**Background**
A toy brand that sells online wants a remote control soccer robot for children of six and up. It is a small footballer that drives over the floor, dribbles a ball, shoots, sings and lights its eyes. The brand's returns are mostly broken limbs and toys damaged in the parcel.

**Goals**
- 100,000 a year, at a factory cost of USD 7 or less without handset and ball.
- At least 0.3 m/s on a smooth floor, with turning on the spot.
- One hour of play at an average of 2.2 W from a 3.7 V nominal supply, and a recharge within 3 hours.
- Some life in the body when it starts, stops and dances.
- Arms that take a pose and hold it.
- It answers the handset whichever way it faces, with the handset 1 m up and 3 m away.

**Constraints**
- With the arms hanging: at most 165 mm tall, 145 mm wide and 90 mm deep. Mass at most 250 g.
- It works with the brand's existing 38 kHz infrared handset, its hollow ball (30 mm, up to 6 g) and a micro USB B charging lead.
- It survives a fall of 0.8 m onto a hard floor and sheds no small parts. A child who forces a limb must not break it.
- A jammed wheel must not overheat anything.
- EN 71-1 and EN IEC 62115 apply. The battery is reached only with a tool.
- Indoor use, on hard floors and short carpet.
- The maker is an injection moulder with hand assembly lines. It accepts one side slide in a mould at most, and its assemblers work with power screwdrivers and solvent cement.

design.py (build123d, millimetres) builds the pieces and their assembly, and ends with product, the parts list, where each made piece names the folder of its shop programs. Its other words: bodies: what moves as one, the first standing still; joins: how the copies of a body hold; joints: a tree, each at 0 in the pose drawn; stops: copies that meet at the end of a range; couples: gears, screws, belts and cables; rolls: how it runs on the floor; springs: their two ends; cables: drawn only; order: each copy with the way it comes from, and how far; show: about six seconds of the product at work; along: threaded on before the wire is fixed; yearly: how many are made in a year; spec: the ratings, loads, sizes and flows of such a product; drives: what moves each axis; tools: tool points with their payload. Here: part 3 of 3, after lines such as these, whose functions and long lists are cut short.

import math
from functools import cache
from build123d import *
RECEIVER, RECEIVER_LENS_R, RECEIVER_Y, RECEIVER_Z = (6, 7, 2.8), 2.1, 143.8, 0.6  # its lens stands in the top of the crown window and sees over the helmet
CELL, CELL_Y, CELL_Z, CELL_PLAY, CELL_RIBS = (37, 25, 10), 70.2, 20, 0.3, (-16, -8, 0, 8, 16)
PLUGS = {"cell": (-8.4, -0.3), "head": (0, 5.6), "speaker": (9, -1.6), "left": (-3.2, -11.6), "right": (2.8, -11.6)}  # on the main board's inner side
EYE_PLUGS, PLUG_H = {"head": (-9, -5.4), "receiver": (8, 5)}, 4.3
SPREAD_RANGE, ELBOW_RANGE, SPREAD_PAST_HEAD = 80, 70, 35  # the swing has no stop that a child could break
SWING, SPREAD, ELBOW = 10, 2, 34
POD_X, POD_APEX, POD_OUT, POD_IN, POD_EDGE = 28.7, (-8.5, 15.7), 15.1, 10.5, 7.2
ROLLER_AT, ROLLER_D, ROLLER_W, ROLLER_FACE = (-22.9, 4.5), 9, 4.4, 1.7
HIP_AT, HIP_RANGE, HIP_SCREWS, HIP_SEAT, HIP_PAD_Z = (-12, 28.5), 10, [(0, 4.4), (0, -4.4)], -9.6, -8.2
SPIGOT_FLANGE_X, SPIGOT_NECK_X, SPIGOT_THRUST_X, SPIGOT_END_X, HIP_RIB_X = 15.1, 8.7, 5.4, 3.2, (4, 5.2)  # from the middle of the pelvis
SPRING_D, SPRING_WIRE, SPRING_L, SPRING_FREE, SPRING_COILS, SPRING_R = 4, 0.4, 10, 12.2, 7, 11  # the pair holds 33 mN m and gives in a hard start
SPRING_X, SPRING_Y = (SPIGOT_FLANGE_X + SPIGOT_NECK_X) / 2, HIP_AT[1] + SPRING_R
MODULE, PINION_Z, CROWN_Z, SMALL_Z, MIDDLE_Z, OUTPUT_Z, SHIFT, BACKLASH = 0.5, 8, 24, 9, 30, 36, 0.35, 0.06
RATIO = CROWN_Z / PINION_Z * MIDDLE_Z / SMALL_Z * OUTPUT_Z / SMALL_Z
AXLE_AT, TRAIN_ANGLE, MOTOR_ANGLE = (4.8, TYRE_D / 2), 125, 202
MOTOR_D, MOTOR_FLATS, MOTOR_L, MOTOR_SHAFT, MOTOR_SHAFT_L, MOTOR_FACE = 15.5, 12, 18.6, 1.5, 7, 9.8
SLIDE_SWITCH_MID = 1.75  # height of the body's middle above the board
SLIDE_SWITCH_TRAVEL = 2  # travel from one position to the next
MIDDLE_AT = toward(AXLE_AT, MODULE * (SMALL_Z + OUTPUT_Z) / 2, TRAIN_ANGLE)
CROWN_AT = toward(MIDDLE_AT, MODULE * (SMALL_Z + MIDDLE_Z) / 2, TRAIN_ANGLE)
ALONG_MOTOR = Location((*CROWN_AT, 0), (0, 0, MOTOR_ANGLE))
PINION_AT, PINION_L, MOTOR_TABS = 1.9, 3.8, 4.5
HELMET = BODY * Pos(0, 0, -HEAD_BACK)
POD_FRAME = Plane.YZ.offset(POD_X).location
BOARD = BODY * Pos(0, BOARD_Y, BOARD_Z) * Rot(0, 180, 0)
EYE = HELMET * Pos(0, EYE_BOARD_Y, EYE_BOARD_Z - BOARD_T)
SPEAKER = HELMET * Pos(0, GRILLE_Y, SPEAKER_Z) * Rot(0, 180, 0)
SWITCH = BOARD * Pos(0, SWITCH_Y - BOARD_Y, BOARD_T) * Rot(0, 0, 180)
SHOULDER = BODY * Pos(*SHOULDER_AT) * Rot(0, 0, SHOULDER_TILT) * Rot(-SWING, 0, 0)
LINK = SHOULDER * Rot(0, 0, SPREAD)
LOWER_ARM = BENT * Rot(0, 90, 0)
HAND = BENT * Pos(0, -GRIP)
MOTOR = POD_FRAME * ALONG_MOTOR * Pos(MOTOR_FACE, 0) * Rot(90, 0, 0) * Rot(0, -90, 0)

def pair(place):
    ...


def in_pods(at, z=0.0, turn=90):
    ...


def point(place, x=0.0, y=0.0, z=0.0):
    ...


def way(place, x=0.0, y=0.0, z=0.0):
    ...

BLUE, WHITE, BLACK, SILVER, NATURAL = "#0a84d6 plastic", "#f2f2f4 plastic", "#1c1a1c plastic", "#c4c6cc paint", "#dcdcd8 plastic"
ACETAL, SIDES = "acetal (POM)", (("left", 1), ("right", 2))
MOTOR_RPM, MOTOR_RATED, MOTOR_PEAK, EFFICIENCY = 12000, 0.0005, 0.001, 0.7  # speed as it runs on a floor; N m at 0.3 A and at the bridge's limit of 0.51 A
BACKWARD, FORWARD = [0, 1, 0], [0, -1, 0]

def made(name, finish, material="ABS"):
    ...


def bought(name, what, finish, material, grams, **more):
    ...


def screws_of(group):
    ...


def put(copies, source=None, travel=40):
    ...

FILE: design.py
def stretch_on(ring):
    return {"put": [ring], "in_place": "opened"}  # the rubber ring is stretched over a flange


def hinge(name, on, place, axis, **more):
    return {"name": name, "type": "hinge", "on": on, "moves": more.pop("moves", name), "at": point(place), "axis": axis, **more}


motor_name, switch_name = "flat brushed DC motor 030, 3.7 V, 14000 rpm, 0.9 A at stall, suppressed by 100 nF across its terminals", "slide switch SPDT, 8.5 x 3.7, 2 mm travel, lever 3"
speaker_name = "small loudspeaker 28 x 5, 8 ohm, 0.5 W"
pieces = {}
for entry in [
    made("Pelvis front", WHITE), made("Pelvis rear", WHITE), made("Chest", BLUE), made("Back", BLUE), made("Back panel", BLUE), made("Switch slider", BLACK),
    made("Helmet front", BLUE), made("Helmet rear", BLUE), made("Visor", "#08080a plastic", "PC"), made("Visor rim", SILVER), made("Crown window", "#221c20 plastic", "PC"),
    made("Neck collar", SILVER), made("Ear disc", "#2a262a plastic"), made("Light mask", BLACK), made("Eye light guide", "clear", "PC"), made("Hand", BLACK),
    made("Eye board", "green", "FR4"), made("Main board", "green", "FR4"),
    *[made(f"{side} {name}", finish) for side in ("Left", "Right") for name, finish in (
        ("shoulder front", WHITE), ("shoulder rear", WHITE), ("upper arm", BLACK), ("forearm outer", WHITE), ("forearm inner", WHITE), ("pod outer", WHITE), ("pod inner", WHITE),
        ("thigh cover outer", BLUE), ("thigh cover inner", BLUE), ("gear case", WHITE), ("gear case lid", WHITE))],
    *[made(name, NATURAL, ACETAL) for name in ("Hip spigot", "Crown gear", "Middle gear", "Output gear", "Roller")],
    made("Wheel hub", BLACK), made("Tyre", "black rubber", "TPE"), made("Axle", "zinc steel", "cold-heading steel C10C"), made("Hip spring", "steel", "stainless steel 304"),
    bought("Motor", motor_name, "zinc steel", "steel", 10.8), bought("Motor shaft", motor_name, "steel", "steel", 0.2),
    bought("Motor pinion", "motor pinion, module 0.5, 8 teeth, bore 1.5", NATURAL, ACETAL, 0.05),
    bought("Battery", "lithium polymer pouch cell 102535, 3.7 V, 0.75 Ah, with protection board", "silver foil", "foil pouch, lithium polymer", 17.5),
    bought("Foam pad", "double-sided foam tape 34 x 21 x 1", "black foam", "foam", 0.1),
    bought("Foam cushion", "self-adhesive EVA foam 34 x 21 x 2", "black foam", "foam", 0.1),
    bought("Speaker basket", speaker_name, "zinc steel", "zinc steel", 5.2), bought("Speaker cone", speaker_name, "black", "paper or polyester film", 0.16, flexible=True),
    bought("Speaker gasket", speaker_name, "grey", "grey board", 0.08), bought("Speaker terminals", speaker_name, "green", "epoxy board with solder pads", 0.03),
    bought("Infrared receiver", "infrared receiver 38 kHz, 2.7 to 5.5 V, 3 leads", BLACK, "epoxy", 0.4),
    bought("USB socket", "micro USB B socket, upright, 5 V 1 A", "steel", "steel", 0.4),
    bought("Power switch", switch_name, "zinc steel", "zinc steel", 0.24), bought("Power switch lever", switch_name, BLACK, "pom", 0.04),
    {"Shoulder friction ring": {"bought": "ORING 8x1"}, "Arm friction ring": {"bought": "ORING 5x1"}},
    {"Crown gear pin": {"bought": "ISO2338 1.5x16"}, "Middle gear pin": {"bought": "ISO2338 1.5x8"}, "Roller pin": {"bought": "ISO2338 1.5x10"},
        "Screw": {"bought": "TAPPING 2x8"}, "Long screw": {"bought": "TAPPING 2x16"}},
]:
    pieces |= entry

bodies = {"body": ["Pelvis front-1"], "switch": ["Power switch lever-1", "Switch slider-1"]}
joints = [{"name": "power switch", "type": "slide", "on": "body", "moves": "switch", "at": point(SWITCH, z=SLIDE_SWITCH_MID), "axis": [1, 0, 0], "range": [0, SLIDE_SWITCH_TRAVEL]}]
# Solvent cement joins the mouldings; the glue of the foams is their own adhesive
joins = [
    ["Visor-1", "Helmet front-1", "glue"], ["Visor rim-1", "Visor-1", "glue"], ["Crown window-1", "Helmet front-1", "glue"], ["Neck collar-1", "Helmet front-1", "glue"],
    ["Ear disc-1", "Helmet front-1", "glue"], ["Ear disc-2", "Helmet front-1", "glue"], ["Speaker gasket-1", "Helmet rear-1", "glue"],
    ["Infrared receiver-1", "Crown window-1", "glue"], ["Foam cushion-1", "Battery-1", "glue"],
    ["Foam pad-1", "Chest-1", "glue"], ["Battery-1", "Foam pad-1", "glue"], ["USB socket-1", "Main board-1", "solder"], ["Power switch-1", "Main board-1", "solder"],
]
stops, couples, springs, drives, order = [], [], [], [], []

for side, n in SIDES:
    name, sign, this = side.title(), 3 - 2 * n, lambda place: pair(place)[n - 1]
    shoulder, link, forearm_place, motor = this(SHOULDER), this(LINK), this(LOWER_ARM), this(MOTOR)
    front, rear, arm, outer, inner = (f"{name} {part}-1" for part in ("shoulder front", "shoulder rear", "upper arm", "forearm outer", "forearm inner"))
    pod_outer, pod_inner, cover_outer, cover_inner, case, lid = (f"{name} {part}-1"
        for part in ("pod outer", "pod inner", "thigh cover outer", "thigh cover inner", "gear case", "gear case lid"))
    swing_ring, (spread_ring, elbow_ring, wrist_ring) = f"Shoulder friction ring-{n}", (f"Arm friction ring-{n + 2 * k}" for k in range(3))
    axis_at = lambda at: in_pods(at)[n - 1]
    outward, inward, arm_outward, arm_backward = [sign, 0, 0], [-sign, 0, 0], way(forearm_place, z=1), way(shoulder, z=-1)
    bodies |= {
        f"{side} shoulder": [front, rear, swing_ring, spread_ring, *screws_of(f"{side} shoulder")],
        f"{side} upper arm": [arm],
        f"{side} forearm": [outer, inner, elbow_ring, *screws_of(f"{side} forearm")],
        f"{side} hand": [f"Hand-{n}", wrist_ring],
        f"{side} leg": [pod_outer, pod_inner, cover_outer, cover_inner, case, lid, f"Motor-{n}", f"Crown gear pin-{n}", f"Middle gear pin-{n}", f"Roller pin-{n}",
            f"Hip spigot-{n}", *screws_of(f"{side} pod"), *screws_of(f"{side} case"), *screws_of(f"{side} hip")],
        f"{side} wheel": [f"Axle-{n}", f"Output gear-{n}", f"Wheel hub-{n}", f"Tyre-{n}"],
        f"{side} middle gear": [f"Middle gear-{n}"],
        f"{side} crown gear": [f"Crown gear-{n}"],
        f"{side} rotor": [f"Motor shaft-{n}", f"Motor pinion-{n}"],
        f"{side} roller": [f"Roller-{n}"],
    }
    joints += [
        hinge(f"{side} shoulder swing", "body", shoulder, way(shoulder, x=-1), moves=f"{side} shoulder", after={f"{side} arm spread": SPREAD_PAST_HEAD},
            holds_by=[swing_ring, "Chest-1"]),  # it turns all round; unless the arm is spread, it meets the helmet on the way
        hinge(f"{side} arm spread", f"{side} shoulder", shoulder, way(shoulder, z=sign), moves=f"{side} upper arm", range=[-SPREAD, SPREAD_RANGE - SPREAD], holds_by=[spread_ring, arm]),
        hinge(f"{side} elbow", f"{side} upper arm", forearm_place, way(link, x=-1), moves=f"{side} forearm", range=[-ELBOW, ELBOW_RANGE - ELBOW], holds_by=[elbow_ring, arm]),
        hinge(f"{side} wrist", f"{side} forearm", this(HAND), way(forearm_place, y=sign), moves=f"{side} hand", holds_by=[wrist_ring, outer]),
        hinge(f"{side} hip", "body", axis_at(HIP_AT), [1, 0, 0], moves=f"{side} leg", range=[-HIP_RANGE, HIP_RANGE], lifted=True),  # in play the body rocks over the pods
        hinge(f"{side} wheel", f"{side} leg", axis_at(AXLE_AT), [1, 0, 0]),
        hinge(f"{side} middle gear", f"{side} leg", axis_at(MIDDLE_AT), [1, 0, 0]),
        hinge(f"{side} crown gear", f"{side} leg", axis_at(CROWN_AT), [1, 0, 0]),
        hinge(f"{side} rotor", f"{side} leg", motor, way(motor, z=sign)),
        hinge(f"{side} roller", f"{side} leg", axis_at(ROLLER_AT), [1, 0, 0]),
    ]
    stops += [{"joint": f"{side} {joint}", "at": at, "between": between} for joint, at, between in (
        ("arm spread", -SPREAD, [arm, front]), ("arm spread", SPREAD_RANGE - SPREAD, [arm, front]), ("elbow", -ELBOW, [outer, arm]), ("elbow", ELBOW_RANGE - ELBOW, [outer, arm]),
        ("hip", -HIP_RANGE, [f"Hip spigot-{n}", "Pelvis rear-1"]), ("hip", HIP_RANGE, [f"Hip spigot-{n}", "Pelvis front-1"]))]
    couples += [
        {"follows": f"{side} middle gear", "drive": f"{side} wheel", "ratio": -OUTPUT_Z / SMALL_Z, "between": [f"Middle gear-{n}", f"Output gear-{n}"]},
        {"follows": f"{side} crown gear", "drive": f"{side} middle gear", "ratio": -MIDDLE_Z / SMALL_Z, "between": [f"Crown gear-{n}", f"Middle gear-{n}"]},
        {"follows": f"{side} rotor", "drive": f"{side} crown gear", "ratio": CROWN_Z / PINION_Z, "between": [f"Motor pinion-{n}", f"Crown gear-{n}"]},
    ]
    springs.append({"copy": f"Hip spring-{n}", "from": ["body", [sign * SPRING_X, HIP_AT[0] + SPRING_L / 2, SPRING_Y]],
        "to": [f"{side} leg", [sign * SPRING_X, HIP_AT[0] - SPRING_L / 2, SPRING_Y]], "window": True})
    drives.append({"joint": f"{side} wheel", "by": [f"Motor-{n}", f"Motor shaft-{n}"], "rated": round(MOTOR_RATED * RATIO * EFFICIENCY, 3),
        "peak": round(MOTOR_PEAK * RATIO * EFFICIENCY, 3), "speed": round(6 * MOTOR_RPM / RATIO)})
    joins += [[cover_outer, pod_outer, "glue"], [cover_inner, pod_inner, "glue"], [f"Crown gear pin-{n}", lid, "press"], [f"Middle gear pin-{n}", lid, "press"],
              [f"Crown gear pin-{n}", case, "press"], [f"Middle gear pin-{n}", case, "press"], [f"Motor pinion-{n}", f"Motor shaft-{n}", "press"],
              [f"Output gear-{n}", f"Axle-{n}", "press"], [f"Wheel hub-{n}", f"Axle-{n}", "press"], [f"Tyre-{n}", f"Wheel hub-{n}", "press"]]  # the tyre is stretched over a rib
    order += [
        {"group": f"{side} motor", "steps": [put([f"Motor-{n}", f"Motor shaft-{n}"]), put(f"Motor pinion-{n}", way(motor, z=1), 8)]},
        {"group": f"{side} axle", "steps": [put(f"Axle-{n}"), put(f"Output gear-{n}", outward, 10)]},
        {"group": f"{side} wheel", "steps": [put(f"Wheel hub-{n}"), put(f"Tyre-{n}", inward, 8)]},
        {"group": f"{side} drive", "steps": [
            put(lid), put([f"Crown gear pin-{n}", f"Middle gear pin-{n}"], inward, 15), put(f"Middle gear-{n}", inward, 20), put(f"@{side} axle", inward, 20),
            put(f"Crown gear-{n}", inward, 20), put(f"@{side} motor", inward, 20), put(case, inward, 20), put(screws_of(f"{side} case"), outward, 15), put(f"@{side} wheel", inward, 15)]},
        {"group": f"{side} leg", "steps": [
            put(pod_inner), put(cover_inner, inward, 15), put(f"Hip spigot-{n}", inward, 15), put(screws_of(f"{side} hip"), outward, 25), put(f"Roller pin-{n}", outward, 25),
            put(f"Roller-{n}", outward, 20), put(f"@{side} drive", outward, 25), put(pod_outer, outward, 20), put(cover_outer, outward, 20),
            put(screws_of(f"{side} pod"), inward, 35), put(f"Hip spring-{n}", [0, 0, 1], 12)]},
        {"group": f"{side} hand", "steps": [put(f"Hand-{n}"), stretch_on(wrist_ring)]},
        {"group": f"{side} arm", "steps": [
            put(inner), put(arm, arm_outward, 25), put(f"@{side} hand", arm_outward, 25), put(elbow_ring, arm_outward, 10), put(outer, arm_outward, 25),
            put(screws_of(f"{side} forearm"), way(forearm_place, z=-1), 18), put(front, way(shoulder, z=1), 25), put(spread_ring, arm_backward, 10), put(rear, arm_backward, 25),
            put(screws_of(f"{side} shoulder"), arm_backward, 20), stretch_on(swing_ring)]},
    ]

order += [
    {"group": "eyes", "steps": [put("Light mask-1"), put(["Eye light guide-1", "Eye light guide-2"], BACKWARD, 15), put("Eye board-1", BACKWARD, 15), put(screws_of("eye board"), BACKWARD, 15)]},
    {"group": "crown", "steps": [put("Crown window-1"), put("Infrared receiver-1", [0, 0, -1], 18)]},
    {"group": "back of the head", "steps": [put("Helmet rear-1"), put([f"Speaker {part}-1" for part in ("basket", "cone", "gasket", "terminals")], FORWARD, 30)]},
    {"group": "head", "steps": [
        put("Helmet front-1"), put("Visor-1", BACKWARD), put("Visor rim-1", FORWARD, 25), put("@eyes", BACKWARD), put(screws_of("mask"),
            BACKWARD), put(["Ear disc-1", "Ear disc-2", "Neck collar-1"], BACKWARD), put("@crown", BACKWARD),
        put("@back of the head", BACKWARD), put(screws_of("head"), BACKWARD)]},
    {"group": "hips", "steps": [put("Pelvis front-1"), put("@left leg", BACKWARD, 60), put("@right leg", BACKWARD, 60), put("Pelvis rear-1", BACKWARD),
        put(screws_of("pelvis"), BACKWARD, 30)]},
    {"group": "board", "steps": [put("Main board-1"), put("USB socket-1", BACKWARD, 10), put(["Power switch-1", "Power switch lever-1"], BACKWARD, 10),
        put("Switch slider-1", BACKWARD, 10)]},
    put("Chest-1"), put("Foam pad-1", BACKWARD), put("Battery-1", BACKWARD), put("Foam cushion-1", BACKWARD), put("@head", BACKWARD, 45), put("@hips", BACKWARD, 60), put("@left arm", BACKWARD,
        45), put("@right arm", BACKWARD, 45),
    put("Back-1", BACKWARD), put(screws_of("torso"), BACKWARD, 30), put("@board", BACKWARD, 20), put(screws_of("board"), BACKWARD, 20), put("Back panel-1", BACKWARD,
        20), put(screws_of("panel"), BACKWARD, 20),
]

# Supply: the cell gives 3.7 V through a 0.75 A polyfuse, against short circuits, and a transistor by which the slide switch cuts drives and logic.
# Rail VM, 3.7 V: the PAM8302 amplifier and the DRV8833's two bridges. A 0.39 ohm shunt on each bridge limits its motor to 0.51 A (1.1 W in a jammed motor);
# the controller reads both shunts, and cuts a drive that stays at the limit for a second. Rail +3V0, 100 mA: controller, sound memory, eyes and receiver.
# Rail VBUS, 5 V, 0.37 A: from the USB socket to the MCP73831 charger. The motors have no brakes or encoders.
# Motors: two leads each, through the hip spigot and the waist. Speaker: two leads, and eye board: six, down the neck. Receiver: three leads to the eye board.
# The motor leads are threaded through the spigots before they are soldered on. Each lead has a loop of 35 mm or more in the torso: drawn out through the deck,
# they are plugged in, the cell last, while the main board lies turned over beside the window.


def lead(finish, d, *route):
    """A wire through (body, point) pairs."""
    points = [Vector(p) for _, p in route]
    heading = lambda k: ((points[k] - points[max(k - 1, 0)]) + (points[min(k + 1, len(points) - 1)] - points[k])).normalized()
    return {"d": d, "finish": f"{finish} plastic", "through": [[body, [round(v, 2) for v in points[k]], [round(v, 3) for v in heading(k)]] for k, (body, _) in enumerate(route)]}


def in_body(*points):
    return [("body", p) for p in points]


def into_plug(board, at, offset, height=PLUG_H, run=3):
    return in_body(*(point(board, at[0] + offset, at[1], -z) for z in (height + run, height)))


cables = []
for k, colour in ((1, "red"), (-1, "black")):
    end, z, layer = CELL[0] / 2, CELL_Y + 8.8 + 0.7 * k, -5.6 + 0.6 * k
    round_the_cushion = [(end, -14, z), (end + 2.6, -11.5, z), (end + 0.8, -7.6, z), (13, -6, z), (-6, layer, 79), (-11, layer, 74), (-11, layer, 66), (-6, layer, 61), (5, layer, 61), (9.5 + k, -4, 66)]
    cables.append(lead(colour, 1.1, *in_body(*round_the_cushion), *into_plug(BOARD, PLUGS["cell"], -k, 6)))
    loop = [(x - 0.5 * k, y, height) for x, y, height in ((-7, 4, 79), (-9, 4.5, 70), (-8.5, 4, 61), (-8.5, 0, 58.5), (-8.5, -2.5, 63), (-9, -1, 68.5))]
    cables.append(lead(colour, 0.8, *in_body(point(SPEAKER, 1.35 * k, -8.9, -3.9), (-2.5 - 0.6 * k, 13, 106), (-2.5 - 0.5 * k, 6.3, 97), (-2.5 - 0.5 * k, 6, 90),
        (-3.3 - 0.5 * k, 5, 85), *loop), *into_plug(BOARD, PLUGS["speaker"], k / 2)))
    for side, n in SIDES:
        sign, leg = 3 - 2 * n, f"{side} leg"
        flip = lambda p: (sign * p[0], p[1], p[2])
        beside = lambda along, across, z: (leg, flip(point(POD_FRAME * ALONG_MOTOR, along, across, z)))
        tab, x, y, z = MOTOR_FACE + MOTOR_L + 2.2, POD_X, HIP_AT[0] + 0.55 * k, HIP_AT[1]
        round_the_case = [beside(tab, MOTOR_TABS * k, 0), beside(tab + 1.2, 3 + 3 * k, -3 + k), beside(tab - 0.5, 9.4, -3.5 + k / 2), beside(24, 10.2, -4 + k / 2),
            *(beside(along, across, -5.2 + k / 2) for along, across in ((18, 12.4), (14, 15.8), (9.5, 16.2), (6.6, 12), (6, 6)))]
        through_the_hip = [(leg, flip((x - 6.6, y, z - 0.5))), (leg, flip((x - 9.5, y, z))), (leg, flip((SPIGOT_END_X + 2, y, z))), ("body", flip((1.4, y, z + 3.5))),
            ("body", flip((2 + k / 2, -6, 43))), ("body", flip((3 + k / 2, 0, 51))), ("body", flip((3.5 + k / 2, 0, 56)))]
        slack = in_body(*(flip((4.5 + k / 2, *p)) for p in ((-2, 63), (-3, 74), (0.5, 79), (4, 74), (3.5, 64))))
        cables.append(lead(colour, 0.9, *round_the_case, *through_the_hip, *slack, *into_plug(BOARD, PLUGS[side], -sign * k / 2)))
for k, colour in enumerate(("red", "black", "yellow", "orange", "green", "white")):  # pin 1 to pin 1: the two boards face each other, so the loop has half a twist
    offset = k - 2.5
    down_the_neck = in_body((0.85 * offset - 5, 1.5, 106), *((0.85 * offset, *p) for p in ((3.6, 97), (3.6, 89), (-1, 83), (-3, 74), (-2.6, 65), (0.8, 61.5))))
    half_twist = in_body((0, 3.8 + 0.85 * offset, 67), (-0.85 * offset, 3.6, 74))
    cables.append(lead(colour, 0.7, *into_plug(EYE, EYE_PLUGS["head"], offset)[::-1], *down_the_neck, *half_twist, *into_plug(BOARD, PLUGS["head"], offset)))
for k, colour in enumerate(("red", "black", "white")):
    x, y, z = point(HELMET, 1.9 * (k - 1), RECEIVER_Y + RECEIVER[2] / 2, RECEIVER_Z - RECEIVER[1] / 2)
    cables.append(lead(colour, 0.7, *in_body((x, y, z), (x, y + 3, z - 0.6), (x + 2, y + 6, z - 6), (6 + k, 6, 128)), *into_plug(EYE, EYE_PLUGS["receiver"], k - 1)))

product = {
    "name": "Remote-controlled soccer robot toy",
    "yearly": 100000,
    "pieces": pieces,
    "bodies": bodies,
    "joins": joins,
    "joints": joints,
    "stops": stops,
    "couples": couples,
    "springs": springs,
    "drives": drives,
    "tools": [{"on": f"Hand-{n}", "at": point(pair(HAND)[n - 1]), "payload_kg": 0} for _, n in SIDES],  # the hands are empty
    "rolls": {"along": FORWARD, "wheels": [[f"{side} {joint}", f"{copy}-{n}"] for side, n in SIDES for joint, copy in (("wheel", "Tyre"), ("roller", "Roller"))]},
    "cables": cables,
    "order": order,
    "show": [  # only the wheels are driven: a hand poses the arms, and the hips give to starts and stops
        {"move": {"power switch": SLIDE_SWITCH_TRAVEL}, "seconds": 0.4},
        {"light": True, "move": {"roll": 70, "left shoulder swing": 45, "right shoulder swing": -45, "left elbow": 30, "right elbow": 30, "left hip": 2,
            "right hip": 2}, "seconds": 1.2},
        {"move": {"roll": 140, "left shoulder swing": -45, "right shoulder swing": 45, "left hip": -2, "right hip": -2}, "seconds": 1.2},
        {"move": {"roll": 100, "left shoulder swing": -30, "right shoulder swing": -30, "left elbow": -25, "right elbow": -25, "left hip": 0, "right hip": 0}, "seconds": 0.8},
        {"move": {"roll": 240, "left shoulder swing": 20, "right shoulder swing": 20}, "seconds": 0.5},
        {"move": {"left arm spread": 70, "right arm spread": 70, "left shoulder swing": 75, "right shoulder swing": 75, "left elbow": 35, "right elbow": 35,
            "left wrist": 180, "right wrist": 180}, "seconds": 1.2},
        {"move": {"roll": 0, **{f"{side} {joint}": 0 for side, _ in SIDES for joint in ("arm spread", "shoulder swing", "elbow", "wrist")}}, "seconds": 1.2},
    ],
    "spec": {"size": [118, 80, 151], "grams": 226, "volts": 3.7, "watts": 2.2, "run_hours": 1},
}
